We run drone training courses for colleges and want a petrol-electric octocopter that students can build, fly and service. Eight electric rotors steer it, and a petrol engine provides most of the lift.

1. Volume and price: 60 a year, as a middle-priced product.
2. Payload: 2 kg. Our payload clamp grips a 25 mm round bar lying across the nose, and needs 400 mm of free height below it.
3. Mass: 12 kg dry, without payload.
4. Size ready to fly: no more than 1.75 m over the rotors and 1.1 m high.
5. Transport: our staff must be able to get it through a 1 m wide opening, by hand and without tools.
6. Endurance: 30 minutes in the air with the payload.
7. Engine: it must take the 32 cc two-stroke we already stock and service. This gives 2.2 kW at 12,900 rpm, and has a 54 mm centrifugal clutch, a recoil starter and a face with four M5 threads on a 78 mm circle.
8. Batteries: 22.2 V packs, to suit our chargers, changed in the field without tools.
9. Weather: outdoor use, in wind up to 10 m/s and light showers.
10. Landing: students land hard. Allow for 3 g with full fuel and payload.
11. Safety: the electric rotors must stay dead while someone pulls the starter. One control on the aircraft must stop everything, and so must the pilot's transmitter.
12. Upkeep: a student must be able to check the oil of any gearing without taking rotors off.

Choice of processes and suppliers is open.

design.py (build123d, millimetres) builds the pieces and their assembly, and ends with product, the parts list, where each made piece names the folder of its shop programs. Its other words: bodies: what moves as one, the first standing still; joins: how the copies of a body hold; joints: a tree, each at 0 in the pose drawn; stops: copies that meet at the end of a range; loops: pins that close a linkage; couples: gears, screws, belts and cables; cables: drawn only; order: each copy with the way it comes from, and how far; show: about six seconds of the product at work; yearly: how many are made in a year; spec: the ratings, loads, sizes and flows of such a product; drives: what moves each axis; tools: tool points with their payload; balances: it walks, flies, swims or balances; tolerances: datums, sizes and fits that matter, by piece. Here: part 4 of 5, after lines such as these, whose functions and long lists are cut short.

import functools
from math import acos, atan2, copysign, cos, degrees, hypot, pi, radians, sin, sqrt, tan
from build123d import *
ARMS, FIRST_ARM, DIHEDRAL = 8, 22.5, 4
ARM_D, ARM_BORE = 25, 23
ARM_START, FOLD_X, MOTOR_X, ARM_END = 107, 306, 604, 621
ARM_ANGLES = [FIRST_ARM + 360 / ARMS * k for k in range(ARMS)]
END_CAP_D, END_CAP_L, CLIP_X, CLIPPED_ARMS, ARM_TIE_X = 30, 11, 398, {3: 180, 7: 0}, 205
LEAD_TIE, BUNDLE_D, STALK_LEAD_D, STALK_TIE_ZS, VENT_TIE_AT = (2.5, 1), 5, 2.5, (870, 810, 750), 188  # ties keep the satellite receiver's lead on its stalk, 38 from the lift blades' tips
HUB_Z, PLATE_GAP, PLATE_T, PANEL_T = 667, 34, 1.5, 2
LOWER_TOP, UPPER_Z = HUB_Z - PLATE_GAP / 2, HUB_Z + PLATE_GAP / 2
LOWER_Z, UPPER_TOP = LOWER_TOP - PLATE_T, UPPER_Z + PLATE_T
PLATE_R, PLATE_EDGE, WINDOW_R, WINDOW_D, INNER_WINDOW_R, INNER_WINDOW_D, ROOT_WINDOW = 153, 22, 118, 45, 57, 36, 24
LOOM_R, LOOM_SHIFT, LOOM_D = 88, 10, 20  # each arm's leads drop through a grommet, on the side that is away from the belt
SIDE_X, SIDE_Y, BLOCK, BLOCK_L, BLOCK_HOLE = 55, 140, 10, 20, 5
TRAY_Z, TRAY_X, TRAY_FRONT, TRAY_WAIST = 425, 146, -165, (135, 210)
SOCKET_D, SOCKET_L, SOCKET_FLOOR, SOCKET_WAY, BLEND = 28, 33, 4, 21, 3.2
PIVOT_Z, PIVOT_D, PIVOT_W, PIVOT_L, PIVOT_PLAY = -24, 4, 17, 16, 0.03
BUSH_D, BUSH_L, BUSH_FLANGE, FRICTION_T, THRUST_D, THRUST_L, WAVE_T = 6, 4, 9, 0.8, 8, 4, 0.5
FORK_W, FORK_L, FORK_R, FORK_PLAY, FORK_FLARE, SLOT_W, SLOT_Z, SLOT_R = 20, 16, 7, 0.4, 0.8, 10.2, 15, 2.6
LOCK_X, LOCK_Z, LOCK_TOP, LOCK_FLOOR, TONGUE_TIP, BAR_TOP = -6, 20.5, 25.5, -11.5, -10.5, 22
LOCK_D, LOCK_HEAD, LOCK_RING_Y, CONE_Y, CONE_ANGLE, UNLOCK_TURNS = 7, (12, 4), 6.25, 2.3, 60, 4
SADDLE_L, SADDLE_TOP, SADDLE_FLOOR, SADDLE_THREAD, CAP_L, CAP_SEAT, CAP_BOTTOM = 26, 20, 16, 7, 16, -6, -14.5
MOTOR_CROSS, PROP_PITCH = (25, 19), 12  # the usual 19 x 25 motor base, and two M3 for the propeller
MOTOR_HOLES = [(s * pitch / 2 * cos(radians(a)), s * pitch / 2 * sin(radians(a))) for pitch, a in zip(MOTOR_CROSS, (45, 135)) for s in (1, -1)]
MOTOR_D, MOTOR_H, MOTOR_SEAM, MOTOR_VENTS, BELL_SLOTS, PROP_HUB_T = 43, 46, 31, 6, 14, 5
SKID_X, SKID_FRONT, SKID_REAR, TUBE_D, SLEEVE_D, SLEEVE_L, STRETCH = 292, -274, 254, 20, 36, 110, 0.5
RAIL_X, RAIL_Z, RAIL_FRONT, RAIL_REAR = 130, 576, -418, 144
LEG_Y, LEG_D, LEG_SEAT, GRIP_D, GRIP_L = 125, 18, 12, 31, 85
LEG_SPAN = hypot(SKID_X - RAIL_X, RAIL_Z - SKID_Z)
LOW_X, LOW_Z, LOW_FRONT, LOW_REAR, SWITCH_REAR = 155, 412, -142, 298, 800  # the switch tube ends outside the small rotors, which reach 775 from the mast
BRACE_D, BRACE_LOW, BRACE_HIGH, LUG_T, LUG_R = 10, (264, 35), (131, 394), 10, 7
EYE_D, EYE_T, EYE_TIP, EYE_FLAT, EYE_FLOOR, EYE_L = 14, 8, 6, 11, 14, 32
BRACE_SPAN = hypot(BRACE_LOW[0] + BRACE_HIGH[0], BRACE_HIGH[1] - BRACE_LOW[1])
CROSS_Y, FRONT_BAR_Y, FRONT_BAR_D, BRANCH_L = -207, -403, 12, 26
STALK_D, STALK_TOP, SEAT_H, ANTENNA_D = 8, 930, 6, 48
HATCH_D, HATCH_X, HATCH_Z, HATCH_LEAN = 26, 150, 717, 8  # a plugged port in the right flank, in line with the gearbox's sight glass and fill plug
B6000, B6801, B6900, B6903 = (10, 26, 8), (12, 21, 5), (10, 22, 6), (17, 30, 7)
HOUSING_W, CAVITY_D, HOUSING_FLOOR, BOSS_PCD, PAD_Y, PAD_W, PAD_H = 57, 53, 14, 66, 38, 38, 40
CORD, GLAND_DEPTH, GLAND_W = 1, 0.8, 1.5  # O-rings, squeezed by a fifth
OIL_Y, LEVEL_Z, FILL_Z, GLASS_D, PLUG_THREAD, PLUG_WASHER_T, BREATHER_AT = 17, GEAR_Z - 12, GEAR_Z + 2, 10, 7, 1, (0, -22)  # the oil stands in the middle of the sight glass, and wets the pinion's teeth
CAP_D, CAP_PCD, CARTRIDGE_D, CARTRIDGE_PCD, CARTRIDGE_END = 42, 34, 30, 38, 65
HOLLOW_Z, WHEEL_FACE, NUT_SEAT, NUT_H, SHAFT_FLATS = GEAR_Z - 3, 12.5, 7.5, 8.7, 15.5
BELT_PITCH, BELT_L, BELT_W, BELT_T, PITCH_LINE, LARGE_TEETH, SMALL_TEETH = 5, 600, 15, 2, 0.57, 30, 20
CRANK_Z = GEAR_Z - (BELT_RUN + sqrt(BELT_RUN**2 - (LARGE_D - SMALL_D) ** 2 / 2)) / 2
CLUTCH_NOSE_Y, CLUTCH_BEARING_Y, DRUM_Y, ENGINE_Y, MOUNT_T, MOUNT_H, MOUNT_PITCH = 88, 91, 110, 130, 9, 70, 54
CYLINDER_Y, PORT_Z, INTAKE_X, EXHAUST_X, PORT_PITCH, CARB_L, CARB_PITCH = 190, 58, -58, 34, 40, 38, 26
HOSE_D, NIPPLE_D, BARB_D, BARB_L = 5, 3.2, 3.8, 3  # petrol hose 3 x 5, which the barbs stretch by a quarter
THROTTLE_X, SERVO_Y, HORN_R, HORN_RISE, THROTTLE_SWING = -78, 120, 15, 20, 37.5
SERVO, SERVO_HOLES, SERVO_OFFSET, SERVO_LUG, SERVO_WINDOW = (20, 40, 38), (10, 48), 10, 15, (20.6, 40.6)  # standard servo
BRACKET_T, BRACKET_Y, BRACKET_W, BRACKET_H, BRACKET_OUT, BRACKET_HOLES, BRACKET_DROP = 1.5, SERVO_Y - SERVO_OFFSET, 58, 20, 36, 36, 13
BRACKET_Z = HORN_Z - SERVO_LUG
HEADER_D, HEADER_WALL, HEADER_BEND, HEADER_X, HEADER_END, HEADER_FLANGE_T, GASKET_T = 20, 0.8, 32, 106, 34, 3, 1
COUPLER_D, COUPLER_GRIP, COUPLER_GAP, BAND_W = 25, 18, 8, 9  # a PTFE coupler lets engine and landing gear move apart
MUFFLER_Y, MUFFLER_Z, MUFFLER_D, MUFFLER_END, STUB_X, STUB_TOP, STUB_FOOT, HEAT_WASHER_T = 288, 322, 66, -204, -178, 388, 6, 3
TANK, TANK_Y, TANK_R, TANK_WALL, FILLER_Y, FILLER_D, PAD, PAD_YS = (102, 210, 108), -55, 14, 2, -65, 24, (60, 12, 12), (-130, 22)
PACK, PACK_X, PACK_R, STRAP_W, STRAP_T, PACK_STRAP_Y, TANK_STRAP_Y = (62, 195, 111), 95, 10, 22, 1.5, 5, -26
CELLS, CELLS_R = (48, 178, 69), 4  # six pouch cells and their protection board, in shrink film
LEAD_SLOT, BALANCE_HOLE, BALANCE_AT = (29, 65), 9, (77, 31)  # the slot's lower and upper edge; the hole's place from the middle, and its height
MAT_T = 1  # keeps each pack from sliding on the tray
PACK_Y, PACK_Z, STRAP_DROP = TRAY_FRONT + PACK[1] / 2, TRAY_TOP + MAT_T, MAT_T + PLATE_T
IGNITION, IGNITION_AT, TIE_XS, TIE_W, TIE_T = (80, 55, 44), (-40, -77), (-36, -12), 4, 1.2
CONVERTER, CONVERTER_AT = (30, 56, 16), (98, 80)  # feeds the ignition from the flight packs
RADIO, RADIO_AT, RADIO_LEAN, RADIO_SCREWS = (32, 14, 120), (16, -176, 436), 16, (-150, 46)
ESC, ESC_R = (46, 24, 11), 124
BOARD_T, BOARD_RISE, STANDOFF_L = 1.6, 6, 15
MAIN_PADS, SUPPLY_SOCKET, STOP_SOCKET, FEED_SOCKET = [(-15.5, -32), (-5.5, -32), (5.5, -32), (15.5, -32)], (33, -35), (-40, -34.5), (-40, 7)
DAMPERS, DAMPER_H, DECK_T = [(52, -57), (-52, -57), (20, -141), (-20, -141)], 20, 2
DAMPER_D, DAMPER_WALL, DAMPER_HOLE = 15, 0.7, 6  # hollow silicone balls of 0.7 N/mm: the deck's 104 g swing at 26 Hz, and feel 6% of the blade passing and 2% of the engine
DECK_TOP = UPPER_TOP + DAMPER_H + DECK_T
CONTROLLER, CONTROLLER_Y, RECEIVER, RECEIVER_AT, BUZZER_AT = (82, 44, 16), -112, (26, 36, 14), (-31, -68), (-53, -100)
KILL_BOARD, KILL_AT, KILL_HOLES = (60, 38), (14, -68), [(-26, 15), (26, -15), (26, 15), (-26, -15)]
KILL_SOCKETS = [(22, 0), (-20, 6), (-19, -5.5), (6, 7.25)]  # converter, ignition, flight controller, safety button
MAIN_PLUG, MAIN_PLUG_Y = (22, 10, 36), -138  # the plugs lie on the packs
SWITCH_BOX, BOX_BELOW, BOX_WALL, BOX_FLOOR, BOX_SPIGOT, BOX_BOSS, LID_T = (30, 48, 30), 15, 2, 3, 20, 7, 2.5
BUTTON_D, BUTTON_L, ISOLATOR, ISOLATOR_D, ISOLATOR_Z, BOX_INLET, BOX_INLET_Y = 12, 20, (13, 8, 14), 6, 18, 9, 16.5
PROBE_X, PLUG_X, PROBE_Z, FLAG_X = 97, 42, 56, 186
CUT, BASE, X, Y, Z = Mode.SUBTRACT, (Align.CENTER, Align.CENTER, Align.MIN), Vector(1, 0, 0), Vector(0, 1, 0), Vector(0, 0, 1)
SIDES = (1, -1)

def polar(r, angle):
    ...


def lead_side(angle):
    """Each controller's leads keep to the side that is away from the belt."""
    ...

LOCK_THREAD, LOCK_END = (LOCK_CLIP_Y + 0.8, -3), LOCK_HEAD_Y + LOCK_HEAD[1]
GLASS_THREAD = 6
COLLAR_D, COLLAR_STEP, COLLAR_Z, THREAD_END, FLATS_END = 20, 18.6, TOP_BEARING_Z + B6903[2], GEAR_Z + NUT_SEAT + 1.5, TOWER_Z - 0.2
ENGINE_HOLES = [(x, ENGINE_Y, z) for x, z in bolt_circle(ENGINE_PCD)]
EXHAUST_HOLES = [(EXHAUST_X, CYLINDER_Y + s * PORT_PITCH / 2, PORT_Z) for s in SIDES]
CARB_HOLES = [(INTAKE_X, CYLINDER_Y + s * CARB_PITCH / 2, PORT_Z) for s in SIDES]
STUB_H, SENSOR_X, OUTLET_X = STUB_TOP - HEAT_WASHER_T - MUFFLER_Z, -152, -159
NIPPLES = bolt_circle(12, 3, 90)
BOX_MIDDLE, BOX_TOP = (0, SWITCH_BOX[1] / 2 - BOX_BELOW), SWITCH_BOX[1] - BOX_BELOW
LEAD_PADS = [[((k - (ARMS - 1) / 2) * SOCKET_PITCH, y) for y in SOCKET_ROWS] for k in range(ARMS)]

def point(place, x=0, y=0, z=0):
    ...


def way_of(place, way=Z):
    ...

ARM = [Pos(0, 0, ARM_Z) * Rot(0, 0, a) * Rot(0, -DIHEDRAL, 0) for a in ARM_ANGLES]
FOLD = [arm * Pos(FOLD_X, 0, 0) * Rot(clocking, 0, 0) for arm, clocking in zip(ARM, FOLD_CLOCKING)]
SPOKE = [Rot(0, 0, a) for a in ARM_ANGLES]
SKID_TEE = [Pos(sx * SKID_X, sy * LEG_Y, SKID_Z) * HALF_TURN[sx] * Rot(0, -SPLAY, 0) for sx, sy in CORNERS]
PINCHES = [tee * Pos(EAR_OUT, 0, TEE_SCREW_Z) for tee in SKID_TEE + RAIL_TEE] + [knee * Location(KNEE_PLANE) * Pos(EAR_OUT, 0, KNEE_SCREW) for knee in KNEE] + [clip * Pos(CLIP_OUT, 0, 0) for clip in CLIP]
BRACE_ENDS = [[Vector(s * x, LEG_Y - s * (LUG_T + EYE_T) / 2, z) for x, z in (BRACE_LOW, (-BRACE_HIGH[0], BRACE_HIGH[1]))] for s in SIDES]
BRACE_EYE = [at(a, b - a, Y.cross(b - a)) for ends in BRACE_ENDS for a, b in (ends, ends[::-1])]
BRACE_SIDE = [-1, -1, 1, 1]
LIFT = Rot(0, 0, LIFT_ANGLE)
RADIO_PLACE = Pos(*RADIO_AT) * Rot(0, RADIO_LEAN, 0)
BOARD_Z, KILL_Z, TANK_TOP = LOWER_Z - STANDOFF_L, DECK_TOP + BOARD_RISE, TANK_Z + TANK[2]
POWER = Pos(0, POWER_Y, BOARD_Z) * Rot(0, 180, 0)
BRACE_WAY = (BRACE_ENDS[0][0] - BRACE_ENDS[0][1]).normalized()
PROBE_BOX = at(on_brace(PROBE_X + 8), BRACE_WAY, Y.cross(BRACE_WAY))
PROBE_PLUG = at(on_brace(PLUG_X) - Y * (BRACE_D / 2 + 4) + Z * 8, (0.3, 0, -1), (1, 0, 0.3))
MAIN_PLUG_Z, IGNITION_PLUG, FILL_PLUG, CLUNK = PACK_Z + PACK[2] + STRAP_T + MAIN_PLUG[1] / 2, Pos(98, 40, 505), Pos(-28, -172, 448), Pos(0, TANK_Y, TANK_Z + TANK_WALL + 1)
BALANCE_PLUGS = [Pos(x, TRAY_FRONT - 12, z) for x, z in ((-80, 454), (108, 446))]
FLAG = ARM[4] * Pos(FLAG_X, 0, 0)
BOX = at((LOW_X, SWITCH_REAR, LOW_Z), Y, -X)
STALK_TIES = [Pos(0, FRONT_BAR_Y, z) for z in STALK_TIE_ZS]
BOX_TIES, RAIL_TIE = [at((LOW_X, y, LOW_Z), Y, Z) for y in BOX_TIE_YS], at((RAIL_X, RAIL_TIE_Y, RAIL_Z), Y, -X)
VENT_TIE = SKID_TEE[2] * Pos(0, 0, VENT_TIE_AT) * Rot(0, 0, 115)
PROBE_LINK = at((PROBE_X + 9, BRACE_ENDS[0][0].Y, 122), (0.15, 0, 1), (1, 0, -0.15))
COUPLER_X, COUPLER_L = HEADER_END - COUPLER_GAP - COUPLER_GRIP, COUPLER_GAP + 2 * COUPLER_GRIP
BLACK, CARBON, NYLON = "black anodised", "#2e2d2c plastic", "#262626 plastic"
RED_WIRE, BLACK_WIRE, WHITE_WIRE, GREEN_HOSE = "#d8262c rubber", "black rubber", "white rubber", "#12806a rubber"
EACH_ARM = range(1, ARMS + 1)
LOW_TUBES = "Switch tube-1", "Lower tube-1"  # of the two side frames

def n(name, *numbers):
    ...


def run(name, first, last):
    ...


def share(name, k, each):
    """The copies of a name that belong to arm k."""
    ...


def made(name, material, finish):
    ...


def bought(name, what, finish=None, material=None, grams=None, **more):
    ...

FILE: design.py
def carbon_tube(name, d, length):
    return bought(name, f"roll-wrapped carbon fibre tube {d} x {d - 2}, {length:.0f} long", CARBON, "carbon fibre", round(1.55e-3 * pi * (d - 1) * length))


def thread(d, start, way, length, male=False, pitch=None):
    return {"male": male, "d": d, "pitch": pitch or {2: 0.4, 3: 0.5, 4: 0.7, 5: 0.8}[d], "from": list(start), "to": list(Vector(start) + way * length)}


def put(names, way=None, travel=30, **more):
    return {"put": [names] if isinstance(names, str) else names, **({"from": list(way), "travel": travel} if way else {}), **more}


def built(name, steps, way, travel):
    """A group that is built aside, and then brought in."""
    return [{"group": name, "steps": steps}, put("@" + name, way, travel)]


def bearing(size, k):
    return [f"{size} inner ring-{k}", f"{size} outer ring-{k}"]


def pinched(k):
    way = way_of(PINCHES[k - 1], Y)
    return [put(f"Pinch bolt-{k}", -way, 18), put(f"Pinch nut-{k}", way, 8)]


def prop_of(k):
    return f"Clockwise propeller-{(k + 1) // 2}" if k % 2 else f"Anticlockwise propeller-{k // 2}"


def clip_of(k):
    return list(CLIPPED_ARMS).index(k - 1) + 1 if k - 1 in CLIPPED_ARMS else None


def arm_steps(k):
    along, up, across, clip = way_of(ARM[k - 1], X), way_of(ARM[k - 1]), way_of(FOLD[k - 1], Y), clip_of(k)
    motor = [put([f"Motor stator-{k}", f"Motor rotor-{k}"]), put(f"Motor saddle-{k}", -up), put(share("Motor screw", k, 4), -up)]
    outer = [put(f"Outer arm tube-{k}"), put(f"Outer fold socket-{k}", -along, 35), put(f"Socket screw-{ARMS + k}", across, 12), *[put(bush, across * s, 6) for bush, s in zip(share("Friction bush", k, 2), SIDES)],
             *([put(f"Arm clip-{clip}", along, 240), *pinched(12 + clip)] if clip else []),
             *built(f"motor {k}", motor, up, 30), put(f"Saddle cap-{k}", -up), put(share("Saddle screw", k, 2), -up, 14), put(f"Arm end cap-{k}", along, 14)]
    return [put(f"Inner arm tube-{k}"), put(f"Inner fold socket-{k}", along, 35), put(f"Socket screw-{k}", across, 12),
            *built(f"outer arm {k}", outer, along, 20), put(f"Fold pivot-{k}", -across, 26), *[put(f"{name}-{k}", across, 10) for name in ("Thrust sleeve", "Wave washer", "Pivot nut")],
            *built(f"lock {k}", [put(f"Lock screw-{k}"), put(f"Lock O-ring-{k}", in_place="opened")], across, 26), put(f"Lock E-clip-{k}", -way_of(FOLD[k - 1], X), 8)]


def side_steps(s, rear, front):
    """One side frame: rail, legs, lower tube and skid. rear and front are its corners."""
    down, ends = -way_of(SKID_TEE[rear - 1]), ((rear, Y), (front, -Y))
    skid = [put(f"Skid-{s}"), put(f"Brace tee-{rear}", Y, 150), put(f"Leg tee-{front + 2}", -Y, 170), *[put(f"{name}-{c}", way, far) for name, far in (("Skid sleeve", 112), ("Tube plug", 14)) for c, way in ends]]
    steps = [put(f"Payload rail-{s}")]
    for (c, way), far in zip(ends, (50, 320)):
        steps += [put(f"Rail hanger-{c}", way, far), put(f"Hanger pinch screw-{c}", X * SIDES[s - 1], 18), put(f"Leg tee-{c}", way, far), put(f"Leg-{c}", down), *pinched(4 + c), put(f"Leg sleeve-{c}", down, 510),
                  *built(f"knee {c}", [put(f"Knee-{c}"), put(f"Knee insert-{c}", Z, 8)], down, 430), *pinched(8 + c)]
    steps += [put(LOW_TUBES[s - 1], Y, 290), *([put("Muffler hanger-1", Y), put("Hanger pinch screw-5", -X, 18)] if s == 2 else [])]
    return steps + [put(f"Small plug-{c - 1}", way, 14) for c, way in ends if c > 1] + [put(f"Tube plug-{4 + rear}", Y, 14), *built(f"skid {s}", skid, down, 30), *pinched(rear), *pinched(front)]


def flank_steps(s):
    out = X * SIDES[s - 1]
    return [put(f"Side plate-{s}"), put(share("Angle block", s, 2), out), put(share("Side screw", s, 2), -out, 14),
            put(run("Angle block", 3 * s + 2, 3 * s + 4), -out), put(share("Side bolt", s, 3), out, 22), put(share("Side nut", s, 3), -out, 10)]


def tank_stops(*numbers):
    return [put(n("Pillar", *numbers), Z), put(n("Tank stop bolt", *numbers), Z, 47), put(n("Tank stop nut", *numbers), -Z, 10)]


def pack_steps(s):
    out = X * SIDES[s - 1]
    return built(f"pack {s}", [put(f"Inner pack sleeve-{s}"), put(f"Battery-{s}", out), put(f"Outer pack sleeve-{s}", out)], -Y, 200)


def brace_steps(k):
    way, out = way_of(BRACE_EYE[2 * k - 2]), Y * BRACE_SIDE[2 * k - 2]
    return [*built(f"brace {k}", [put(f"Brace-{k}"), *([put("Probe amplifier-1", -way, 240)] if k == 1 else []), put(f"Brace eye-{2 * k - 1}", -way), put(f"Brace eye-{2 * k}", way)], out, 20),
            put(share("Brace bolt", k, 2), out, 27), *[put(nut, -out, 20) for nut in share("Brace nut", k, 2)]]


LIFT_X, LIFT_Y = way_of(LIFT, X), way_of(LIFT, Y)
# The input shaft stands on the anvil and takes its outer bearing first. That goes into the cartridge by its outer ring; the inner bearing follows by both rings at once, with shaft and cartridge backed.
GEARBOX_STEPS = [
    put("Gear housing-1"), put("Circlip-2", Z, 60),
    *built("inner shaft", [put("Inner shaft-1"), put("Key-1", LIFT_X, 10), put("Lower bevel wheel-1", -Z)], Z, 70),
    put("Foot shim-1", -Z, 14), put(bearing(6000, 1), -Z, 14), put("End washer-1", -Z, 6), put("Thread-locked end screw-1", -Z, 14),
    put("Cap O-ring-1", -Z, 6), put("Foot cap-1", -Z, 10), put(run("Cap screw", 1, 3), -Z, 10), put("Plug washer-2", -Z, 6), put("Oil plug-2", -Z, 8),
    *built("tower", [put("Mast tower-1"), put("Breather-1", Z, 8), put(bearing(6903, 2), Z, 16), put("Mast seal-1", Z, 8), put("Hollow shaft-1", Z, 100), put("Bearing spacer-1", -Z, 70), put(bearing(6903, 1), -Z, 40), put("Wheel shim-1", -Z),
                     put("Upper bevel wheel-1", -Z), put("Wheel nut-1", -Z, 12), put("Tower O-ring-1", in_place="opened")], Z, 270),
    put(run("Tower screw", 1, 4), Z, 14), put("Cartridge O-ring-1", Y, 6),
    *built("input", [put("Input cartridge-1"), *built("input shaft", [put("Input shaft-1"), put(bearing(6900, 2), -Y, 45)], Y, 50), put(bearing(6900, 1), -Y, 25), put("Pinion shim-1", -Y, 20), put("Bevel pinion-1", -Y, 20), put("Gear pin-1", X, 22),
                     put("Input seal-1", Y), put("Key-2", X, 10)], Y, 30),
    put(run("Cartridge screw", 1, 4), Y, 12), put("Large pulley-1", Y, 20), put("End washer-2", Y, 6), put("Thread-locked end screw-2", Y, 14),
    put("Glass washer-1", X, 6), put("Sight glass-1", X, 8), put("Plug washer-1", X, 6), put("Oil plug-1", X, 8)]
ENGINE_STEPS = [
    put("Clutch housing-1"), put(bearing(6000, 3), -Y, 22), put(bearing(6000, 2), -Y, 14), put("Circlip-1", -Y, 6), put("Clutch drum-1", Y, 65), put("Key-3", X, 10), put("Small pulley-1", -Y), put("End washer-3", -Y, 6), put("Thread-locked end screw-3", -Y, 14),
    put(["Engine-1", "Crankshaft-1"], Y), put(run("Engine screw", 1, 4), -Y, 22), put(["Carburettor-1", "Throttle lever-1"], -X), put("Air filter-1", -X, 10), put(n("Carburettor screw", 1, 2), -X, 68)]
SERVO_STEPS = [put("Servo bracket-1", -X, 20), put(n("Servo bolt", 1, 2), -X, 12), put(n("Servo nut", 1, 2), X, 8),
               put(["Throttle servo-1", "Servo horn-1"], Z, 28), put(run("Servo bolt", 3, 6), Z, 12), put(run("Servo nut", 3, 6), -Z, 8)]
DECK_STEPS = [put("Avionics deck-1"), put(run("Board spacer", 1, 4), Z), put("Ignition board-1", Z), put(run("Board bolt", 1, 4), Z, 18), put(run("Board nut", 1, 4), -Z, 8), put(["Flight controller-1", "Receiver-1", "Buzzer-1"], Z)]
SWITCH_STEPS = [put("Switch box-1"), put("Box grommet-1", -Y, 6), put("Motor isolator-1", path=[[0, 0, -21], [0, 30, 0]]), put("Isolator nut-1", Z, 20),
                *built("switch lid", [put("Switch lid-1"), put("Safety button-1", Y, 22), put("Button nut-1", -Y, 20)], Y, 22), put(run("Lid screw", 1, 4), Y, 12)]
# The screws that go into metal are fitted with thread lock; those through the canopy have nylon patches. Hoses and leads are drawn in after the pieces that they pass.
# Arms and side frames are bonded in jigs that set their lengths and angles. The gearbox is filled with oil to the middle of its sight glass.
# The oil is checked, topped up and drawn off with a syringe through the canopy's port; the drain plug is for overhauls, when the tank is out.
# The jack screws set the belt's tension; then their nuts and the four mount screws are tightened.
ORDER = [
    put("Lower plate-1"), put(n("Lead grommet", 1, 2, 3, 7), Z, 6), put(run("Board standoff", 1, 4), -Z), put(run("Standoff screw", 1, 4), Z, 10),
    put(run("Low root clamp", 1, 8) + run("High root clamp", 1, 8), Z), put(run("Root screw", 1, 32), -Z, 10), put(run("Frame web", 1, 4), Z),
    *built("right flank", flank_steps(1), -Z, 30), *built("left flank", flank_steps(2) + SERVO_STEPS, -Z, 30), put(run("Web bolt", 1, 4), -Z, 22),
    *built("tray", [put("Tray-1"), *tank_stops(1, 2)], -Z, 45), put(run("Block screw", 1, 6), -Z, 12),
    *built("right side", side_steps(1, 1, 4), X, 60), *built("left side", side_steps(2, 2, 3), -X, 60), put(run("Hanger screw", 1, 8), Z, 12), put(run("Tray screw", 1, 4), Z, 12),
    *brace_steps(1), *brace_steps(2),
    *built("cross tube", [put("Cross tube-1"), put("Cross tee-1", X), put("Cross tee-2", -X)], -Y, 240),
    *built("front bar", [put("Front bar-1"), put("Stalk foot-1", X, 135), put("Rail end tee-1", X), put("Rail end tee-2", -X)], -Y, 35), put(n("Tube plug", 7, 8), -Y, 14),
    put("Belt guard-1", Z),
    *built("upper plate", [put("Upper plate-1"), put(run("Lead grommet", 4, 6) + run("Loom grommet", 1, ARMS), Z, 6), put(run("Deck damper", 1, 4), Z, 6)], Z, 30),
    put(run("Root screw", 33, 48), Z, 10), put(run("Web screw", 1, 4), Z, 12),
    *built("gearbox", GEARBOX_STEPS, Z, 40), put(run("Gearbox bolt", 1, 4), path=[[0, 0, -60], [0, 200, 0]]),
    *built("engine", ENGINE_STEPS, Y, 90), put("Belt-1", in_place="threaded"), put(n("Jack nut", 1, 2), Z, 6), put(n("Jack screw", 1, 2), -Z, 37),
    put(n("Mount washer", 1, 2), X, 6), put(n("Mount screw", 1, 2), X, 14), put(n("Mount washer", 3, 4), -X, 6), put(n("Mount screw", 3, 4), -X, 14),
    put(["Throttle link-1", *n("Link ball", 1, 2)], Z, 6), put(n("Link screw", 1, 2), Z, 10),
    put("Exhaust gasket-1", X, 6), *built("header", [put("Exhaust header-1"), put("Header flange-1", -X, 6)], X, 20), put(n("Exhaust screw", 1, 2), X, 14),
    *built("muffler", [put("Muffler-1"), put("Exhaust coupler-1", X, 20), put(n("Exhaust clamp", 1, 2), X, 45)], -X, 22), put(n("Heat washer", 1, 2), -X, 20), put("Stub screw-1", Z, 22),
    *[step for k in EACH_ARM for step in (*built(f"arm {k}", arm_steps(k), way_of(ARM[k - 1], X), 50), put(share("Root bolt", k, 2), Z, 27))], put(run("Tube tie", 1, 3), in_place="tied"),
    put("Power board-1", path=[[0, 0, -12], [0, -170, 0]]), put(run("Standoff screw", 5, 8), -Z, 10),
    put("Ignition unit-1", -Z), put(n("Ignition tie", 1, 2), in_place="tied"), put(n("Tank pad", 1, 2), Z, 20),
    put("Radio holder-1", -Y), put(n("Holder bolt", 1, 2), Z, 14), put(n("Holder nut", 1, 2), -Z, 8),
    *built("tank", [put("Fuel tank-1"), put("Fuel pickup-1", path=[[0, FILLER_Y, 20], [0, 0, TANK[2]]]), put("Tank stopper-1", Z, 16)], -Y, 220), *tank_stops(3, 4), put("Tank strap-1", in_place="tied"),
    put("Telemetry radio-1", way_of(RADIO_PLACE), 70),
    put(run("Speed controller", 1, 8), Z), *built("deck", DECK_STEPS, Z, 20), *built("switch box", SWITCH_STEPS, Y, 24),
    put([*n("Pack mat", 1, 2), "Converter mat-1"], Z, 10), put("Ignition converter-1", Z), put("Short strap-1", in_place="tied"), *pack_steps(1), *pack_steps(2), put(n("Long strap", 1, 2), in_place="tied"), put(n("Cross strap", 1, 2), in_place="tied"),
    put(n("Main plug", 1, 2), Z, 10), put(n("Balance plug", 1, 2), -Y, 10), put("Ignition plug-1", Y, 10), put("Fill plug-1", -Y, 10), put(["Probe plug-1", "Probe connector-1"], -Y, 10), put("Air probe-1", -Y, 10), put("Aerial flag-1", in_place="wound"),
    *built("lower hub", [put("Lower hub-1"), put(bearing(6801, 1), -Z, 10), put("Hub seal-1", Z, 6)], Z, 160),
    *built("canopy", [put("Canopy-1"), put("Hatch plug-1", X, 6), *[put(n(name, *corners), way, 6) for name in ("Canopy grommet", "Grommet sleeve") for corners, way in (((1, 4), X), ((2, 3), -X))]], Z, 400),
    put(run("Canopy screw", 1, 4), Z, 8), put(n("Tip screw", 1, 4), X, 12), put(n("Tip screw", 2, 3), -X, 12),
    put("Lower lift propeller-1", Z, 150), put("Hub plate-2", Z, 145), put(run("Flange screw", 1, 4), Z, 24),
    put("Upper hub-1", Z, 40), put("Cross bolt-1", LIFT_Y, 26), put(n("Hub pinch screw", 1, 2), LIFT_X, 16), put("Cross nut-1", -LIFT_Y, 8),
    put("Upper lift propeller-1", Z, 10), put("Hub plate-1", Z, 10), put(run("Hub screw", 1, 4), Z, 16),
    *[step for k in EACH_ARM for step in (put(prop_of(k), way_of(ARM[k - 1]), 10), put(share("Propeller screw", k, 2), way_of(ARM[k - 1]), 12))],
    put("Antenna stalk-1", Z), put("Antenna seat-1", Z, 20), put("Satellite receiver-1", Z, 10), put([*run("Stalk tie", 1, 3), *run("Lead tie", 1, 6), "Rail tie-1"], in_place="tied")]


def cable(d, finish, *stations):
    """Stations: (point, direction), or (body, point, direction)."""
    return {"d": d, "finish": finish, "through": [[s[0] if len(s) == 3 else "frame", list(s[-2]), list(Vector(s[-1]).normalized())] for s in stations]}


def along(place, *stations, body="frame"):
    return [(body, point(place, *p), way_of(place, way)) for p, way in stations]


ESC_IN, ESC_Z, CONTROLLER_TOP = ESC_R - ESC[0] / 2, UPPER_TOP + 6, DECK_TOP + CONTROLLER[2]
SLACK_X, SLACK_R, SLACK_PITCH, LOOP_R = 166, 7, 48, 13.5  # two loose turns in the inner tube give the 38 mm that a fold draws
SLACK = [((SLACK_X + SLACK_PITCH * q / 4, *polar(SLACK_R, 90 * q)), (SLACK_PITCH / 2 / pi, *polar(SLACK_R, 90 * q + 90))) for q in range(9)]
SOCKET_OF = sorted(ARM_ANGLES, key=lambda angle: -round(cos(radians(angle)), 3))


def on_board(pad):
    return point(POWER, *pad, BOARD_T)

def arm_cables(k):
    spoke, arm, angle, tip = SPOKE[k - 1], ARM[k - 1], ARM_ANGLES[k - 1], ARM_END + END_CAP_L
    t = (LOOM_SHIFT - 4) * lead_side(angle)
    loom = [*along(spoke, ((ESC_IN, t, ESC_Z), -X), ((LOOM_R - 1, t, ESC_Z - 14), -Z)), *along(arm, ((ARM_START + 1, 0, 0), X), ((SLACK_X - 20, 0, 0), X), *SLACK, ((FOLD_X - 25, 0, 0), X)),
            *along(arm, ((FOLD_X + 25, 0, 0), X), ((tip, 0, -1), X), ((tip + LOOP_R, 0, LOOP_R - 1), Z), ((tip, 0, 2 * LOOP_R - 1), -X), ((MOTOR_X + 23, 0, SADDLE_TOP + 5), (-1, 0, -0.3)), body=f"arm {k}")]
    cables = [cable(4.5, BLACK_WIRE, *loom)]
    for finish, t, u, pad in zip((RED_WIRE, BLACK_WIRE), (LOOM_SHIFT + 1, LOOM_SHIFT + 4), (-1.4, 1.4), map(on_board, LEAD_PADS[SOCKET_OF.index(angle)])):
        t, u = t * lead_side(angle), u * lead_side(angle)
        drop = point(spoke, 10, u, pad.Z - 12)
        cables.append(cable(2.5, finish, *along(spoke, ((ESC_IN, 0.75 * t, ESC_Z), -X), ((LOOM_R + 1, t, UPPER_Z - 3), -Z), ((LOOM_R - 14, t, HUB_Z), -X), ((45, u, HUB_Z), -X), ((24, u, HUB_Z), -X), ((10, u, LOWER_TOP + 2), -Z)),
                            (drop, -Z), ((drop + pad) / 2 - Z * 24, (pad.X - drop.X, pad.Y - drop.Y, 0)), (pad - Z * 16, Z), (pad, Z)))
    side, rank = copysign(1, cos(radians(angle))), round((sin(radians(angle)) + 1) * 1.5)
    socket = Vector(side * (8 + 16 * (rank % 2)), CONTROLLER_Y + (13 if rank > 1 else -13), CONTROLLER_TOP - 4)
    start, high = point(spoke, ESC_IN + 3, 0, UPPER_TOP + ESC[2]), CONTROLLER_TOP + 14
    if rank == 0:
        start = point(spoke, ESC_R + ESC[0] / 2 - 3, 9 * lead_side(angle), UPPER_TOP + ESC[2])
    route = [(start, Z), *([((side * 96, start.Y - 30, high), -Y)] if rank > 0 else []), (socket + Vector(side * 14, 0, 18), X * -side), (socket, -Z)]
    return cables + [cable(1.5, WHITE_WIRE, *route)]


CELLS_FRONT, MAIN_LEAD_X, MAIN_LEAD_Z, PROBE_LEAD_Z = PACK_Y - CELLS[1] / 2, 76, 478, 463


def pack_cables(s, balance):
    cables = []
    for finish, step, pad in zip((RED_WIRE, BLACK_WIRE), SIDES, map(on_board, MAIN_PADS[2:] if s < 0 else MAIN_PADS[1::-1])):
        x, z = s * (PACK_X + 5 * step), MAIN_PLUG_Z
        front, rear = (x, MAIN_PLUG_Y - MAIN_PLUG[2] / 2, z), (x, MAIN_PLUG_Y + MAIN_PLUG[2] / 2, z)
        cables.append(cable(5, finish, *[((s * MAIN_LEAD_X, y, MAIN_LEAD_Z + 6 * step), -Y) for y in (CELLS_FRONT, TRAY_FRONT)], ((s * MAIN_LEAD_X, TRAY_FRONT - 19 - 3 * step, 502), Z), ((x, TRAY_FRONT - 14, z - 20), Z), (front, Y)))
        cables.append(cable(5, finish, (rear, Y), ((x - s * 4, rear[1] + 16, z + 20), Z), ((s * SIDE_X, pad.Y - 7, z + 52 + 4 * step), (-s, 0, 0.2)), (pad - Z * 10, Z), (pad, Z)))
    plug, outer, hole = balance.position, s * (PACK_X + PACK[0] / 2), (PACK_Y - BALANCE_AT[0], PACK_Z + BALANCE_AT[1])
    return cables + [cable(4, RED_WIRE, *[((x, hole[0], hole[1] + rise), X * s) for x in (s * (PACK_X + CELLS[0] / 2), outer)],
                           ((outer + s * 13, TRAY_FRONT + 4, (hole[1] + plug.Z) / 2 + rise), (0, -1, (plug.Z - hole[1]) / 30)), ((outer - s * 2, plug.Y, plug.Z + rise), X * -s),
                           (plug + Vector(0, 0, rise), X * -s), (plug + Vector(-s * 7, 0, rise), X * -s)) for rise in (-2, 2)]


FILLER = [Vector(x, TANK_Y + FILLER_Y + y, TANK_TOP + 13) for x, y in NIPPLES]
NOSE = Vector(0, CONTROLLER_Y - CONTROLLER[1] / 2, DECK_TOP + 9)
IGNITION_BACK = Vector(IGNITION_AT[0], IGNITION_AT[1] + IGNITION[1] / 2, TRAY_Z - IGNITION[2] / 2)
CONVERTER_IN, SPARK_OUT, RUN_IN, BUTTON_IN = (Vector(KILL_AT[0] + x, KILL_AT[1] + y, KILL_Z + BOARD_T) for x, y in KILL_SOCKETS)
SUPPLY_OUT, STOP_IN, FEED_OUT = on_board(SUPPLY_SOCKET), on_board(STOP_SOCKET), on_board(FEED_SOCKET)
BUZZER_OUT, SERVO_LEAD, RADIO_IN, RUN_OUT = (Vector(x, CONTROLLER_Y, CONTROLLER_TOP - 4) for x in (-24, -8, 8, 24))


def down_window(s, y, out=-4):
    """Through the side windows of both centre plates."""
    return [((s * (WINDOW_R + out), y, UPPER_TOP + 12), -Z), ((s * (WINDOW_R + out), y, LOWER_Z - 8), -Z)]


def through_ties(ties, tube_d, off=0, way=1, lead_d=BUNDLE_D):
    """Along a tube, under these ties."""
    return [station for tie in ties for station in along(tie, *[(((tube_d + lead_d) / 2 + off, 0, way * z), Z * way) for z in (-4, 4)])]


def to_switch_box(s):
    """Tied to the right rail and the lower tube, clear of exhaust and starter, and in through the box's grommet."""
    off = s * BUNDLE_D / 4
    return [*through_ties([RAIL_TIE], TUBE_D, off), ((116 - off, 88 + off, 530), (0, 0.2, -1)), ((134 - off, 132 + off, 452), (0.5, 0.8, -0.8)), *through_ties(BOX_TIES, LEG_D, off),
            *along(BOX, ((0, BOX_INLET_Y + off, -4), Z), ((0, BOX_INLET_Y + off, 4), Z))]


# Supply rails
# - 22.2 V, 20 A in hover and 136 A at most: two 6S 8 Ah packs with their own short-circuit protection, each through an anti-spark XT90-S plug and 10 AWG leads to the power board and its main switch.
#   From its XT30 sockets 16 AWG leads go to eight 30 A speed controllers, and three 18 AWG phase leads in one sleeve through each arm to its motor (17 A at full thrust).
#   The main switch is open while the motor isolator or the safety button shorts the stop line (15 mA, sealed plug and switches).
#   The line runs by the isolator to the button, and ends in a resistor across the button's closing contact, soldered into its leads. A broken line keeps the main switch open and the aircraft from arming; once armed, it only warns.
#   The probe's logger draws on an auxiliary lead of the left pack.
# - 5 V, 1 A, fused: the converter on the power board, ahead of the main switch, for the flight controller. That feeds the receiver, satellite receiver, radio and buzzer (0.75 A in all), and signals each speed controller.
# - 7.4 V, 3 A: the converter on the tray, from a fused socket of the power board ahead of the main switch, through an XT30 plug and the safety button to the ignition board. Its 5 V, 2 A regulator has a fuse of its own, and feeds only the throttle servo, by the flight controller's servo rail.
#   The board switches the ignition's plus (0.75 A): that is live only while the flight controller holds the run line high and the safety button is out.
# - The flight controller reads three voltage taps: main packs, motor rail and ignition converter. With the converter under 7 V it will not arm; in flight it warns and lands.
# - The engine's Hall sensor and the muffler's temperature sensor go to the ignition unit, which passes their readings to the flight controller. That governs the lift rotors through the throttle servo.
# - Starting: the isolator is off, so all eight small rotors are dead. The pilot's engine channel raises the run line, which it can only while the motor rail reads dead; the throttle stays at idle, with the clutch open.
#   The engine is pulled, the isolator is thrown on, and the aircraft is armed from a distance. Only arming frees throttle and speed controllers.
# - If the radio link is lost, the flight controller flies home and lands with the engine running. The pilot's kill channel drops the run line and stops all motors from a safe distance.
# - The safety button stops everything: one pole breaks the supply of ignition and servo, the other opens the main switch of all eight speed controllers.
# Fuel: pickup, feed hose, carburettor, in petrol hose 3 x 5. The fill hose is plugged, the vent hose is open. The hoses are pushed over their barbs and wired, but drawn to the tips
CABLES = [
    *[c for k in EACH_ARM for c in arm_cables(k)],
    *pack_cables(1, BALANCE_PLUGS[1]), *pack_cables(-1, BALANCE_PLUGS[0]),
    cable(3, BLACK_WIRE, (SUPPLY_OUT, -Z), (SUPPLY_OUT + Vector(14, -12, -24), (1, -0.6, 0)), ((0, -WINDOW_R - 6, LOWER_Z - 16), Z), ((0, -WINDOW_R - 6, UPPER_TOP + 2), Z), ((0, -WINDOW_R - 18, UPPER_TOP + 13), -Y), ((0, -148, UPPER_TOP + 12), -Y),
          ((0, -158, DECK_TOP), Z), (NOSE - Y * 14, Y), (NOSE, Y)),
    cable(STALK_LEAD_D, BLACK_WIRE, ((22, FRONT_BAR_Y, STALK_TOP + SEAT_H), -Z), ((21, FRONT_BAR_Y, STALK_TOP - 6), (-0.2, 0, -1)), *through_ties(STALK_TIES, STALK_D, way=-1, lead_d=STALK_LEAD_D),
          ((2, FRONT_BAR_Y + 50, 696), Y), ((-10, -220, 696), Y), (NOSE + Vector(-10, -20, 0), Y), (NOSE - X * 10, Y)),
    *[cable(2, finish, (point(RADIO_PLACE, x, 0, RADIO[2] / 2), Z), ((70 + x, -180, 600), Z), ((40 + x, -176, 690), Z), (NOSE + Vector(18 + x, -18, 0), Y), (NOSE + X * (18 + x), Y)) for finish, x in ((RED_WIRE, -5), (WHITE_WIRE, 0), (BLACK_WIRE, 5))],
    cable(3, BLACK_WIRE, (CONVERTER_IN, Z), (CONVERTER_IN + Vector(14, 6, 14), X), *down_window(1, 0), ((100, 38, 545), -Z), (point(IGNITION_PLUG, z=10), -Z)),
    cable(3, BLACK_WIRE, (point(IGNITION_PLUG, z=-10), -Z), ((CONVERTER_AT[0] + 6, CONVERTER_AT[1] - 22, PACK_Z + CONVERTER[2]), -Z)),
    cable(3, BLACK_WIRE, (FEED_OUT, -Z), ((SIDE_X + 1, -65, 604), X), ((74, -20, 572), (0.1, 1, -0.3)), ((84, 44, 545), -Z), ((CONVERTER_AT[0] - 8, CONVERTER_AT[1] - 22, PACK_Z + CONVERTER[2]), -Z)),
    cable(2.5, RED_WIRE, (BUTTON_IN, Z), (BUTTON_IN + Vector(20, 6, 26), X), ((88, -34, DECK_TOP + 16), (1, 1, -0.3)), *down_window(1, 6), *to_switch_box(-1), *along(BOX, ((0, BUTTON_D / 2, 15), -Y))),
    cable(2.5, BLACK_WIRE, (STOP_IN, -Z), (STOP_IN + Vector(18, 4, -22), (1, 0.4, 0)), ((84, -70, 604), (0.3, 1, -0.1)), *to_switch_box(1), *along(BOX, ((0, BOX_INLET_Y + 2.5, ISOLATOR_Z - ISOLATOR[1] / 2), Z))),
    cable(1.5, BLACK_WIRE, *along(BOX, *[((0, y, ISOLATOR_Z + 2), -Y) for y in (BOX_TOP - BOX_WALL - ISOLATOR[2], BUTTON_D / 2)])),
    cable(2, WHITE_WIRE, ((-CONTROLLER[0] / 2, CONTROLLER_Y - 6, DECK_TOP + 13), -X), ((-94, -74, DECK_TOP + 10), (-0.5, 1, 0)), *down_window(-1, 4, 4), ((-106, 56, 540), -Z), ((-106, 62, TRAY_Z), -Z), ((-92, 20, IGNITION_BACK.Z + 8), -Y), (IGNITION_BACK + Vector(-28, 0, 8), -Y)),
    cable(3, BLACK_WIRE, (SPARK_OUT, Z), (SPARK_OUT + Vector(-20, 6, 20), -X), *down_window(-1, 0), ((-100, 56, 540), -Z), ((-100, 60, TRAY_Z), -Z), ((-86, 20, IGNITION_BACK.Z), -Y), (IGNITION_BACK - X * 28, -Y)),
    cable(2.5, BLACK_WIRE, (RUN_IN, Z), ((RUN_IN + RUN_OUT) / 2 + Z * 26, RUN_OUT - RUN_IN), (RUN_OUT + Z * 10, -Z), (RUN_OUT, -Z)),
    cable(2.5, BLACK_WIRE, ((RECEIVER_AT[0], RECEIVER_AT[1] - 12, DECK_TOP + RECEIVER[2]), Z), ((RECEIVER_AT[0] + 20, RECEIVER_AT[1] - 30, CONTROLLER_TOP + 22), (1, -0.8, 0)), (RADIO_IN + Z * 10, -Z), (RADIO_IN, -Z)),
    cable(2.5, BLACK_WIRE, (SERVO_LEAD, Z), (SERVO_LEAD + Vector(-16, 6, 28), -X), ((-90, -50, DECK_TOP + 18), (-0.6, 1, -0.2)), *down_window(-1, 7), ((-92, 50, 560), -Z), ((THROTTLE_X, 74, BRACKET_Z - 20), Y), ((THROTTLE_X, BRACKET_Y - SERVO[1] / 2, BRACKET_Z - 20), Y)),
    cable(1.5, RED_WIRE, ((*BUZZER_AT, DECK_TOP + 8), Z), (BUZZER_OUT + Vector(-14, 5, 14), X), (BUZZER_OUT, -Z)),
    cable(5, BLACK_WIRE, (IGNITION_BACK + X * 28, Y), ((20, 60, IGNITION_BACK.Z), Y), ((40, 230, 410), Y), ((40, 268, 470), Z), ((20, 262, 590), Z), ((0, CYLINDER_Y + 30, CRANK_Z + 130), -Y), ((0, CYLINDER_Y + 10, CRANK_Z + 130), -Y)),
    cable(2.5, BLACK_WIRE, (IGNITION_BACK, Y), ((-24, 70, IGNITION_BACK.Z), Y), ((0, ENGINE_Y + 8, CRANK_Z - 74), Y), ((0, ENGINE_Y + 20, CRANK_Z - 52), Z)),
    *[cable(2, finish, ((SENSOR_X + x, MUFFLER_Y, MUFFLER_Z + MUFFLER_D / 2 + 8), Z), ((-138 + x, 276, 378), (0.6, -1, 0.3)), ((-130 + x, 260, 398), Z), ((-LOW_X + x, 248, LOW_Z + 22), -Y), ((-134 + x, 210, LOW_Z - 4), (0.3, -1, -0.3)), ((-80 + x, 60, IGNITION_BACK.Z - 8), (0.2, -1, 0)),
            (IGNITION_BACK + Vector(x - 16, 0, -8), -Y)) for finish, x in ((RED_WIRE, -1), (WHITE_WIRE, 1))],
    cable(HOSE_D, GREEN_HOSE, (FILLER[0], Z), (FILLER[0] + Vector(0, 19, 19), Y), ((-22, -20, 584), (-0.3, 1, 0.2)), ((-35, 12, 604), (-0.6, 1, 0.8)), ((-SIDE_X, 26, 614), -X), ((-104, 44, 545), -Z), ((-134, 66, 446), Y),
          ((-108, 128, 496), (0.3, 1, 1)), ((THROTTLE_X, CYLINDER_Y - 26, CRANK_Z + PORT_Z - 11), Y)),
    cable(HOSE_D, GREEN_HOSE, (FILLER[1], Z), ((-30, -152, 622), (-1, -0.5, 0.4)), ((-105, -164, 632), -X), ((-150, -156, 585), -Z), ((-158, -150, 480), -Z), ((-178, -148, 425), (-0.3, 0, -1)), ((-199, -138, 335), (-0.3, 0, -1)),
          *through_ties([VENT_TIE], LEG_D, way=-1), ((-250, -138, 100), (-0.1, 0, -1))),
    cable(HOSE_D, GREEN_HOSE, (FILLER[2], Z), (FILLER[2] + Vector(0, -22, 18), -Y), ((-6, -170, 540), -Z), (point(FILL_PLUG, z=20), -Z), (point(FILL_PLUG, z=4), -Z)),
    cable(HOSE_D, GREEN_HOSE, (FILLER[0] - Z * 27, -Z), (point(CLUNK, z=36), -Z), (point(CLUNK, z=10), -Z)),
    cable(1.5, GREEN_HOSE, ((RECEIVER_AT[0] - RECEIVER[0] / 2, RECEIVER_AT[1] - 10, DECK_TOP + 9), -X), ((-132, -44, 706), -X), ((-146, -22, 690), (-1, 0, -0.3)), ((-172, -52, 690), (-1, -1, 0)), (point(FLAG, 8, 15, 0), -Z), (point(FLAG, 30, 15, -38), -Z), (point(FLAG, 40, 15, -110), -Z)),
    *[cable(3, finish, ((x / 2 - 79, CELLS_FRONT, PROBE_LEAD_Z), -Y), ((x / 2 - 78, TRAY_FRONT - 4, PROBE_LEAD_Z - 12), -Z), ((-70 + x, TRAY_FRONT - 14, 420), -Z),
            ((-40 + x, -110, 350), (0.35, 1, -0.5)), (point(PROBE_PLUG, x / 2, 0, -40), way_of(PROBE_PLUG)), (point(PROBE_PLUG, x / 2, 0, -12), way_of(PROBE_PLUG))) for finish, x in ((RED_WIRE, -3), (BLACK_WIRE, 5))],
    cable(4, BLACK_WIRE, (point(PROBE_PLUG, 0, 0, 12), way_of(PROBE_PLUG)), (point(PROBE_BOX, 16, -2, -30), BRACE_WAY), (point(PROBE_BOX, 16, 0, -12), BRACE_WAY)),
    cable(2, WHITE_WIRE, (point(PROBE_BOX, 18, 0, 12), BRACE_WAY), *along(PROBE_LINK, ((0, 0, 6), -Z))),
    cable(2, WHITE_WIRE, *along(PROBE_LINK, ((0, 0, -6), -Z)), ((PROBE_X, BRACE_ENDS[0][0].Y, PROBE_Z + 16), -Z))]

MOTOR_NAME = "brushless outrunner motor 3520, 400 rpm/V, 22.2 V 450 W, sensorless"
ENGINE_NAME = "two-stroke petrol motor 32 cc, 2.2 kW at 12900 rpm, with 54 mm centrifugal clutch, recoil starter and Hall speed sensor"
SERVO_NAME = "standard hobby servo 5 V, 0.6 N m, 0.1 s for 60 degrees, with potentiometer"
LINK_NAME = "pushrod with two M2 ball links, 70 between centres"
STEEL, STRAP = "blackened steel", "#1c1c1c fabric"
PIECES = {}
for entry in [
    made("Avionics deck", "phenolic laminate", CARBON), made("Lock screw", "stainless steel 303", STEEL),
    *[made(name, "aluminium 6061-T6", BLACK) for name in ("Angle block", "Pillar", "Low root clamp", "High root clamp", "Inner fold socket", "Outer fold socket", "Motor saddle", "Saddle cap", "Rail hanger", "Muffler hanger",
                                                          "Brace eye", "Clutch housing", "Hub plate", "Frame web")],
    *[made(name, "aluminium 7075-T6", BLACK) for name in ("Lower plate", "Upper plate", "Side plate", "Tray", "Gear housing", "Foot cap", "Mast tower", "Input cartridge", "Lower hub", "Upper hub")],
    made("Bearing spacer", "aluminium 7075-T6", "aluminium"),
    *[made(name, "alloy steel 42CrMo4", "steel") for name in ("Input shaft", "Clutch drum")], made("Hollow shaft", "alloy steel 42CrMo4", STEEL), made("Inner shaft", "alloy steel 42CrMo4", "zinc steel"),
    *[made(name, "PA12", NYLON) for name in ("Leg tee", "Brace tee", "Knee", "Cross tee", "Rail end tee", "Stalk foot", "Arm clip", "Radio holder", "Belt guard", "Switch box", "Switch lid")],
    *[made(name, "ASA", NYLON) for name in ("Arm end cap", "Tube plug", "Small plug", "Antenna seat")],
    *[made(name, "foam", "#333231 foam") for name in ("Skid sleeve", "Leg sleeve")], made("Tank pad", "rubber NBR", "black rubber"), *[made(f"{half} pack sleeve", "foam", "#1552a8 foam") for half in ("Inner", "Outer")],
    *[made(name, "stainless steel 304", "stainless steel") for name in ("Exhaust header", "Header flange")],
    made("Canopy", "ASA", "#eef1f8 plastic"), made("Fuel tank", "HDPE", "#c9cdc4 plastic"), made("Servo bracket", "aluminium 5052-H32", BLACK),
    made("Power board", "FR4", "black plastic"), made("Ignition board", "FR4", "green plastic"),
    carbon_tube("Inner arm tube", ARM_D, FOLD_X - SOCKET_FLOOR - ARM_START), carbon_tube("Outer arm tube", ARM_D, ARM_END - FOLD_X - SOCKET_FLOOR), carbon_tube("Skid", TUBE_D, SKID_REAR - SKID_FRONT),
    carbon_tube("Payload rail", TUBE_D, RAIL_REAR - RAIL_FRONT), carbon_tube("Lower tube", LEG_D, LOW_REAR - LOW_FRONT), carbon_tube("Switch tube", LEG_D, SWITCH_REAR - LOW_FRONT), carbon_tube("Leg", LEG_D, LEG_SPAN - 2 * LEG_SEAT), carbon_tube("Brace", BRACE_D, BRACE_SPAN - 2 * EYE_FLOOR),
    carbon_tube("Cross tube", ARM_D, 2 * (RAIL_X - LEG_SEAT)), carbon_tube("Front bar", FRONT_BAR_D, 2 * (RAIL_X - LEG_SEAT)), carbon_tube("Antenna stalk", STALK_D, STALK_TOP - RAIL_Z - STALK_D),
    *[bought(name, size, STEEL) for size, names in {
        "ISO4762 M2x8": ["Link screw"], "ISO4762 M3x8": ["Motor screw", "Cap screw", "Standoff screw", "Root screw", "Hanger screw"], "ISO4762 M3x10": ["Socket screw", "Propeller screw", "Cartridge screw", "Servo bolt", "Hub pinch screw"],
        "ISO4762 M3x12": ["Saddle screw", "Holder bolt"], "ISO4762 M3x16": ["Pinch bolt", "Hanger pinch screw", "Board bolt"], "ISO4762 M3x25": ["Root bolt"],
        "ISO4762 M4x8": ["Tray screw"], "ISO4762 M4x10": ["Block screw", "Web screw"], "ISO4762 M4x12": ["Tower screw", "Thread-locked end screw"], "ISO4762 M4x14": ["Hub screw"], "ISO4762 M4x20": ["Web bolt"],
        "ISO4762 M4x22": ["Flange screw"], "ISO4762 M4x25": ["Brace bolt"], "ISO4017 M4x35": ["Jack screw"], "ISO4762 M4x45": ["Tank stop bolt", "Gearbox bolt"], "ISO4762 M4x65": ["Carburettor screw"],
        "ISO4762 M5x12": ["Exhaust screw", "Mount screw"], "ISO4762 M5x20": ["Engine screw"], "ISO7380 M3x6": ["Canopy screw"], "ISO7380 M3x10": ["Tip screw"], "ISO7380 M4x12": ["Side screw"], "ISO7380 M4x20": ["Side bolt"],
        "ISO7380 M5x6": ["Oil plug"], "ISO10511 M3": ["Pivot nut", "Pinch nut", "Cross nut", "Servo nut", "Holder nut", "Board nut"], "ISO10511 M4": ["Brace nut", "Tank stop nut", "Side nut"], "ISO4032 M4": ["Jack nut"],
        "ISO7089 M5": ["Mount washer"], "DIN6799 2.3": ["Lock E-clip"], "DIN137 M3": ["Wave washer"], "TAPPING 2.9x9.5": ["Lid screw"]}.items() for name in names],
    *[bought(f"{size} {ring} ring", f"BEARING {size}") for size in (6000, 6801, 6900, 6903) for ring in ("inner", "outer")],  # 2RS, but for the foot's 6000 and the 6900s
    *[bought(f"{name} O-ring", f"ORING {bore}x{CORD}", "black rubber", "rubber FKM") for name, bore in (("Lock", LOCK_D - 2 * CORD), ("Cap", B6000[1]), ("Tower", CAVITY_D - 2 * CORD), ("Cartridge", CARTRIDGE_D))],
    *[bought(name, f"shoulder screw {PIVOT_D} x {PIVOT_L}, M3", STEEL, "steel", 2.6, threads=[thread(3, (0, 0, -PIVOT_L), -Z, 7, True)]) for name in ("Fold pivot", "Cross bolt")],
    bought("Friction bush", f"flanged nylon bush {PIVOT_D} x {BUSH_D} x {BUSH_L}, flange {BUSH_FLANGE} x {FRICTION_T}", "black plastic", "PA6", 0.1), bought("Thrust sleeve", f"brass spacer {THRUST_D} x {PIVOT_D} x {THRUST_L}", "brass", "brass", 1.2),
    bought("Sight glass", "oil sight glass M10x1", "aluminium", "aluminium", 3, threads=[thread(GLASS_D, (0, 0, 0), -Z, GLASS_THREAD, True, 1)]), bought("Glass washer", "copper sealing washer DIN 7603 A 10 x 14 x 1", "copper", "copper", 0.6),
    bought("Plug washer", "copper sealing washer DIN 7603 A 5 x 9 x 1", "copper", "copper", 0.4), bought("Breather", "sintered bronze breather M5", "brass", "brass", 2, threads=[thread(5, (0, 0, 0), -Z, 5, True)]),
    bought("Knee insert", "INSERT M4x6"), bought("Gear pin", "slotted spring pin ISO 8752 3 x 18", STEEL, "spring steel", 0.6), bought("Stub screw", "ISO4762 M5x20", "stainless steel"),
    bought("Board standoff", f"round aluminium standoff M3 x {STANDOFF_L}", "aluminium", "aluminium", 0.9, threads=[thread(3, (0, 0, 0), Z, STANDOFF_L)]), bought("Grommet sleeve", "brass spacer 4 x 3.1 x 4", "brass", "brass", 0.2),
    bought("Exhaust gasket", "graphite exhaust gasket 1.2 thick, 18 bore, holes 40 apart", "#55565a paint", "graphite", 1), bought("Exhaust clamp", "worm-drive band clamp 20 to 32 x 9", "stainless steel", "stainless steel 304", 11),
    bought("Exhaust coupler", f"PTFE exhaust coupler {HEADER_D} x {COUPLER_D}, {COUPLER_L} long", "white plastic", "PTFE", 17),
    bought("Fuel pickup", "weighted felt fuel pickup for hose of 3 bore", "#d8d2c0 fabric", "brass", 9), bought("Fill plug", "barbed plug for fuel hose of 3 bore", "aluminium", "aluminium", 1),
    bought("Heat washer", "insulating washer of mica, 12 x 5.5 x 3", "#8d8670 plastic", "mica", 1),
    bought("Key", "parallel key DIN 6885 A 3 x 3 x 10", "steel", "steel C45", 0.7), bought("End washer", "thick washer DIN 7349 M4", "steel", "steel", 1.2), bought("Circlip", "circlip DIN 472 26 x 1.2", STEEL, "spring steel", 1.6, flexible=True),
    bought("Wheel nut", "self-locking slotted nut GUK M17x1, with nylon ring", "steel", "steel", 18, threads=[thread(17, (0, 0, 0), Z, NUT_H, pitch=1)]),
    *[bought(name, f"shim ring {size} x 0.5", "steel", "steel", 0.4) for name, size in (("Foot shim", "10 x 15"), ("Wheel shim", "17 x 21"), ("Pinion shim", "8 x 13"))],
    *[bought(name, f"radial shaft seal {size}", "black rubber", "rubber FKM", grams) for name, size, grams in (("Mast seal", "20 x 30 x 5", 3), ("Input seal", "14 x 22 x 5", 3), ("Hub seal", "12 x 16 x 3", 0.5))],
    *[bought(name, f"hardened straight bevel gear, module 1.5, {what}", "steel", "case-hardening steel 16MnCr5", grams) for name, what, grams in
      (("Lower bevel wheel", "32 teeth, bore 10 with keyway", 74), ("Upper bevel wheel", "32 teeth, bore 17 with two flats 15.6 apart", 94), ("Bevel pinion", "16 teeth, bore 8 with cross hole", 32))],
    bought("Belt", "toothed belt HTD 600-5M-15", "black rubber", "rubber", 36),
    *[bought(name, f"toothed pulley HTD 5M-15, {what}, bore 10 with keyway", "aluminium", "aluminium", grams) for name, what, grams in (("Large pulley", f"{LARGE_TEETH} teeth", 55), ("Small pulley", f"{SMALL_TEETH} teeth, two flanges", 34))],
    bought("Motor stator", MOTOR_NAME, BLACK, "aluminium", 95, threads=[thread(3, (x, y, 0), Z, 5.5) for x, y in MOTOR_HOLES]),
    bought("Motor rotor", MOTOR_NAME, BLACK, "aluminium", 65, threads=[thread(3, (0, s * PROP_PITCH / 2, MOTOR_H), -Z, 6.5) for s in SIDES]),
    *[bought(f"{hand} propeller", f"carbon propeller 14 x 7 inch, {hand.lower()}", "#4a4846 plastic", "carbon fibre", 19) for hand in ("Clockwise", "Anticlockwise")],
    *[bought(f"{which} lift propeller", f"carbon propeller 28 x 12 inch, {hand}", "#3c3c3b plastic", "carbon fibre", 100) for which, hand in (("Upper", "clockwise"), ("Lower", "anticlockwise"))],
    bought("Engine", ENGINE_NAME, "#55565a paint", "aluminium", 1350, threads=[thread(d, p, way, 12) for points, d, way in ((ENGINE_HOLES, 5, Y), (EXHAUST_HOLES, 5, -X), (CARB_HOLES, 4, X)) for p in points]),
    bought("Crankshaft", ENGINE_NAME, "steel", "steel", 380),
    bought("Carburettor", "diaphragm carburettor, 13 mm bore", "aluminium", "aluminium", 110), bought("Throttle lever", "diaphragm carburettor, 13 mm bore", "steel", "steel", 6, threads=[thread(2, (-HORN_R, 0, 0), Z, 3)]),
    bought("Air filter", f"bolt-on air filter, foam between aluminium plates, holes {CARB_PITCH} apart", BLACK, "aluminium", 20), bought("Throttle link", LINK_NAME, "steel", "steel", 3), bought("Link ball", LINK_NAME, "brass", "brass", 0.4),
    bought("Throttle servo", SERVO_NAME, "black plastic", "PA6", 42), bought("Servo horn", SERVO_NAME, "aluminium", "aluminium", 3, threads=[thread(2, (-HORN_R, 0, 0), Z, 3)]),
    bought("Muffler", "tuned exhaust pipe for 26 to 32 cc, with 20 mm inlet and temperature sensor", "chrome", "stainless steel 304", 260, threads=[thread(5, (STUB_H, 0, STUB_X - MUFFLER_END), -X, 12)]),
    bought("Tank stopper", "fuel tank stopper with feed, fill and vent tubes", "black rubber", "rubber NBR", 9),
    bought("Battery", "LiPo battery 6S 22.2 V 8 Ah 15 C with protection and thermistor", "#1552a8 plastic", "PVC", 1200),
    *[bought(name, f"self-adhesive foam pad {size[0]} x {size[1]} x {MAT_T}", "black foam", "foam", grams) for name, size, grams in (("Pack mat", PACK, 2), ("Converter mat", CONVERTER, 0.3))],
    bought("Ignition converter", "potted step-down converter for 18 to 30 V, set to 7.4 V, 3 A", "black plastic", "aluminium", 45),
    *[bought(name, f"hook-and-loop strap {STRAP_W} x {length}", STRAP, "fabric", length // 55) for name, length in (("Tank strap", 500), ("Long strap", 700), ("Cross strap", 400), ("Short strap", 200))],
    bought("Ignition tie", "cable tie 4 x 250", "black plastic", "PA6", 1, flexible=True), bought("Tube tie", "cable tie 4 x 150", "black plastic", "PA6", 0.5, flexible=True),
    *[bought(name, "cable tie 2.5 x 100", "black plastic", "PA6", 0.3, flexible=True) for name in ("Stalk tie", "Lead tie", "Rail tie")],
    bought("Ignition unit", "CDI ignition unit 7.4 V 0.75 A", "#bdb9a8 paint", "aluminium", 120), bought("Telemetry radio", "telemetry radio 5 V 1 W", "black plastic", "ABS", 45),
    bought("Speed controller", "brushless speed controller 6S 30 A", "black plastic", "aluminium", 22), bought("Flight controller", "flight controller 5 V 2 W with gyros and barometer", "#303030 plastic", "ABS", 38),
    bought("Receiver", "radio control receiver 5 V, with serial output", "black plastic", "ABS", 12), bought("Buzzer", "buzzer 5 V", "black plastic", "ABS", 2),
    bought("Safety button", "latching mushroom stop button 30 V 3 A, IP67 with potted leads, one opening and one closing contact, M12x0.75", "red plastic", "ABS", 9, threads=[thread(BUTTON_D, (0, 0, 0), -Z, BUTTON_L, True, 0.75)]),
    bought("Motor isolator", "toggle switch with locking lever 30 V 3 A, IP67 with potted leads, M6x0.75", "steel", "PA6", 6, threads=[thread(ISOLATOR_D, (0, 0, 0), Z, 8, True, 0.75)]),
    *[bought(name, f"panel nut M{d}x0.75", "steel", "steel", grams, threads=[thread(d, (0, 0, 0), Z, 2, pitch=0.75)]) for name, d, grams in (("Button nut", BUTTON_D, 0.9), ("Isolator nut", ISOLATOR_D, 0.4))],
    bought("Satellite receiver", "GNSS receiver with compass 5 V", "white plastic", "ASA", 30), bought("Board spacer", "nylon spacer 6 x 3.2 x 6", "white plastic", "PA6", 0.2),
    bought("Deck damper", f"hollow silicone damping ball {DAMPER_D} x {DAMPER_H}, 30 Shore A, for holes of {DAMPER_HOLE}", "black rubber", "silicone rubber", 1.2),
    bought("Canopy grommet", "rubber grommet 3 x 6 x 1.5", "black rubber", "rubber", 0.3), bought("Hatch plug", f"rubber blanking grommet for a hole of {HATCH_D}", "white rubber", "rubber", 2),
    *[bought(name, f"rubber cable grommet {hole - 4} x {hole} x {PLATE_T}", "black rubber", "rubber", grams) for name, hole, grams in (("Lead grommet", WINDOW_D, 2), ("Loom grommet", LOOM_D, 1), ("Box grommet", BOX_INLET, 0.4))],
    bought("Main plug", "XT90-S anti-spark plug and socket, 90 A", "#e0b020 plastic", "PA6", 15), bought("Balance plug", "JST XH balance plug, 7 way", "white plastic", "PA6", 1), bought("Ignition plug", "XT30 plug and socket", "#e0b020 plastic", "PA6", 2), bought("Probe plug", "XT60 plug and socket", "#e8a060 plastic", "PA6", 7),
    bought("Probe connector", "JST PH plug and socket, 2 way", "white plastic", "PA6", 0.5),
    bought("Probe amplifier", "clip-on probe amplifier and logger, 6 to 26 V, fused", "black plastic", "ABS", 12), bought("Air probe", "air temperature probe", "#ece9e4 plastic", "ABS", 10), bought("Aerial flag", "marker tape", "#e6dc78 plastic", "PVC", 1, flexible=True),
]:
    PIECES.update(entry)
PIECES["Hollow shaft"]["threads"] = [thread(17, (0, 0, HOLLOW_Z), Z, THREAD_END - HOLLOW_Z, True, 1)]
PIECES["Lock screw"]["threads"] = [thread(4, (0, 0, LOCK_THREAD[0]), Z, LOCK_THREAD[1] - LOCK_THREAD[0], True)]
PIECES["Inner fold socket"]["threads"] = [thread(4, (LOCK_X, -FORK_W / 2, LOCK_Z), Y, (FORK_W - SLOT_W) / 2)]

BODIES = {
    "frame": ["Lower plate-1"],
    "upper rotor": [*n("Hub screw", 1, 2, 3, 4), *n("Hub pinch screw", 1, 2),
                    *[f"{name}-1" for name in ("Inner shaft", "Lower bevel wheel", "Key", "Foot shim", "6000 inner ring", "End washer", "Thread-locked end screw", "6801 inner ring", "Upper hub", "Cross bolt", "Cross nut",
                                               "Upper lift propeller", "Hub plate")]],
    "lower rotor": [*n("Flange screw", 1, 2, 3, 4), *n("6903 inner ring", 1, 2), "Hub plate-2",
                    *[f"{name}-1" for name in ("Hollow shaft", "Upper bevel wheel", "Wheel nut", "Wheel shim", "Bearing spacer", "Lower hub", "6801 outer ring", "Hub seal", "Lower lift propeller")]],
    "input": ["Input shaft-1", "Bevel pinion-1", "Gear pin-1", "Pinion shim-1", *n("6900 inner ring", 1, 2), "Key-2", "Large pulley-1", "End washer-2", "Thread-locked end screw-2"],
    "clutch": ["Clutch drum-1", *n("6000 inner ring", 2, 3), "Key-3", "Small pulley-1", "End washer-3", "Thread-locked end screw-3"],
    "crank": ["Crankshaft-1"], "servo horn": ["Servo horn-1", "Link ball-1", "Link screw-1"], "throttle link": ["Throttle link-1"], "throttle": ["Throttle lever-1", "Link ball-2", "Link screw-2"]}
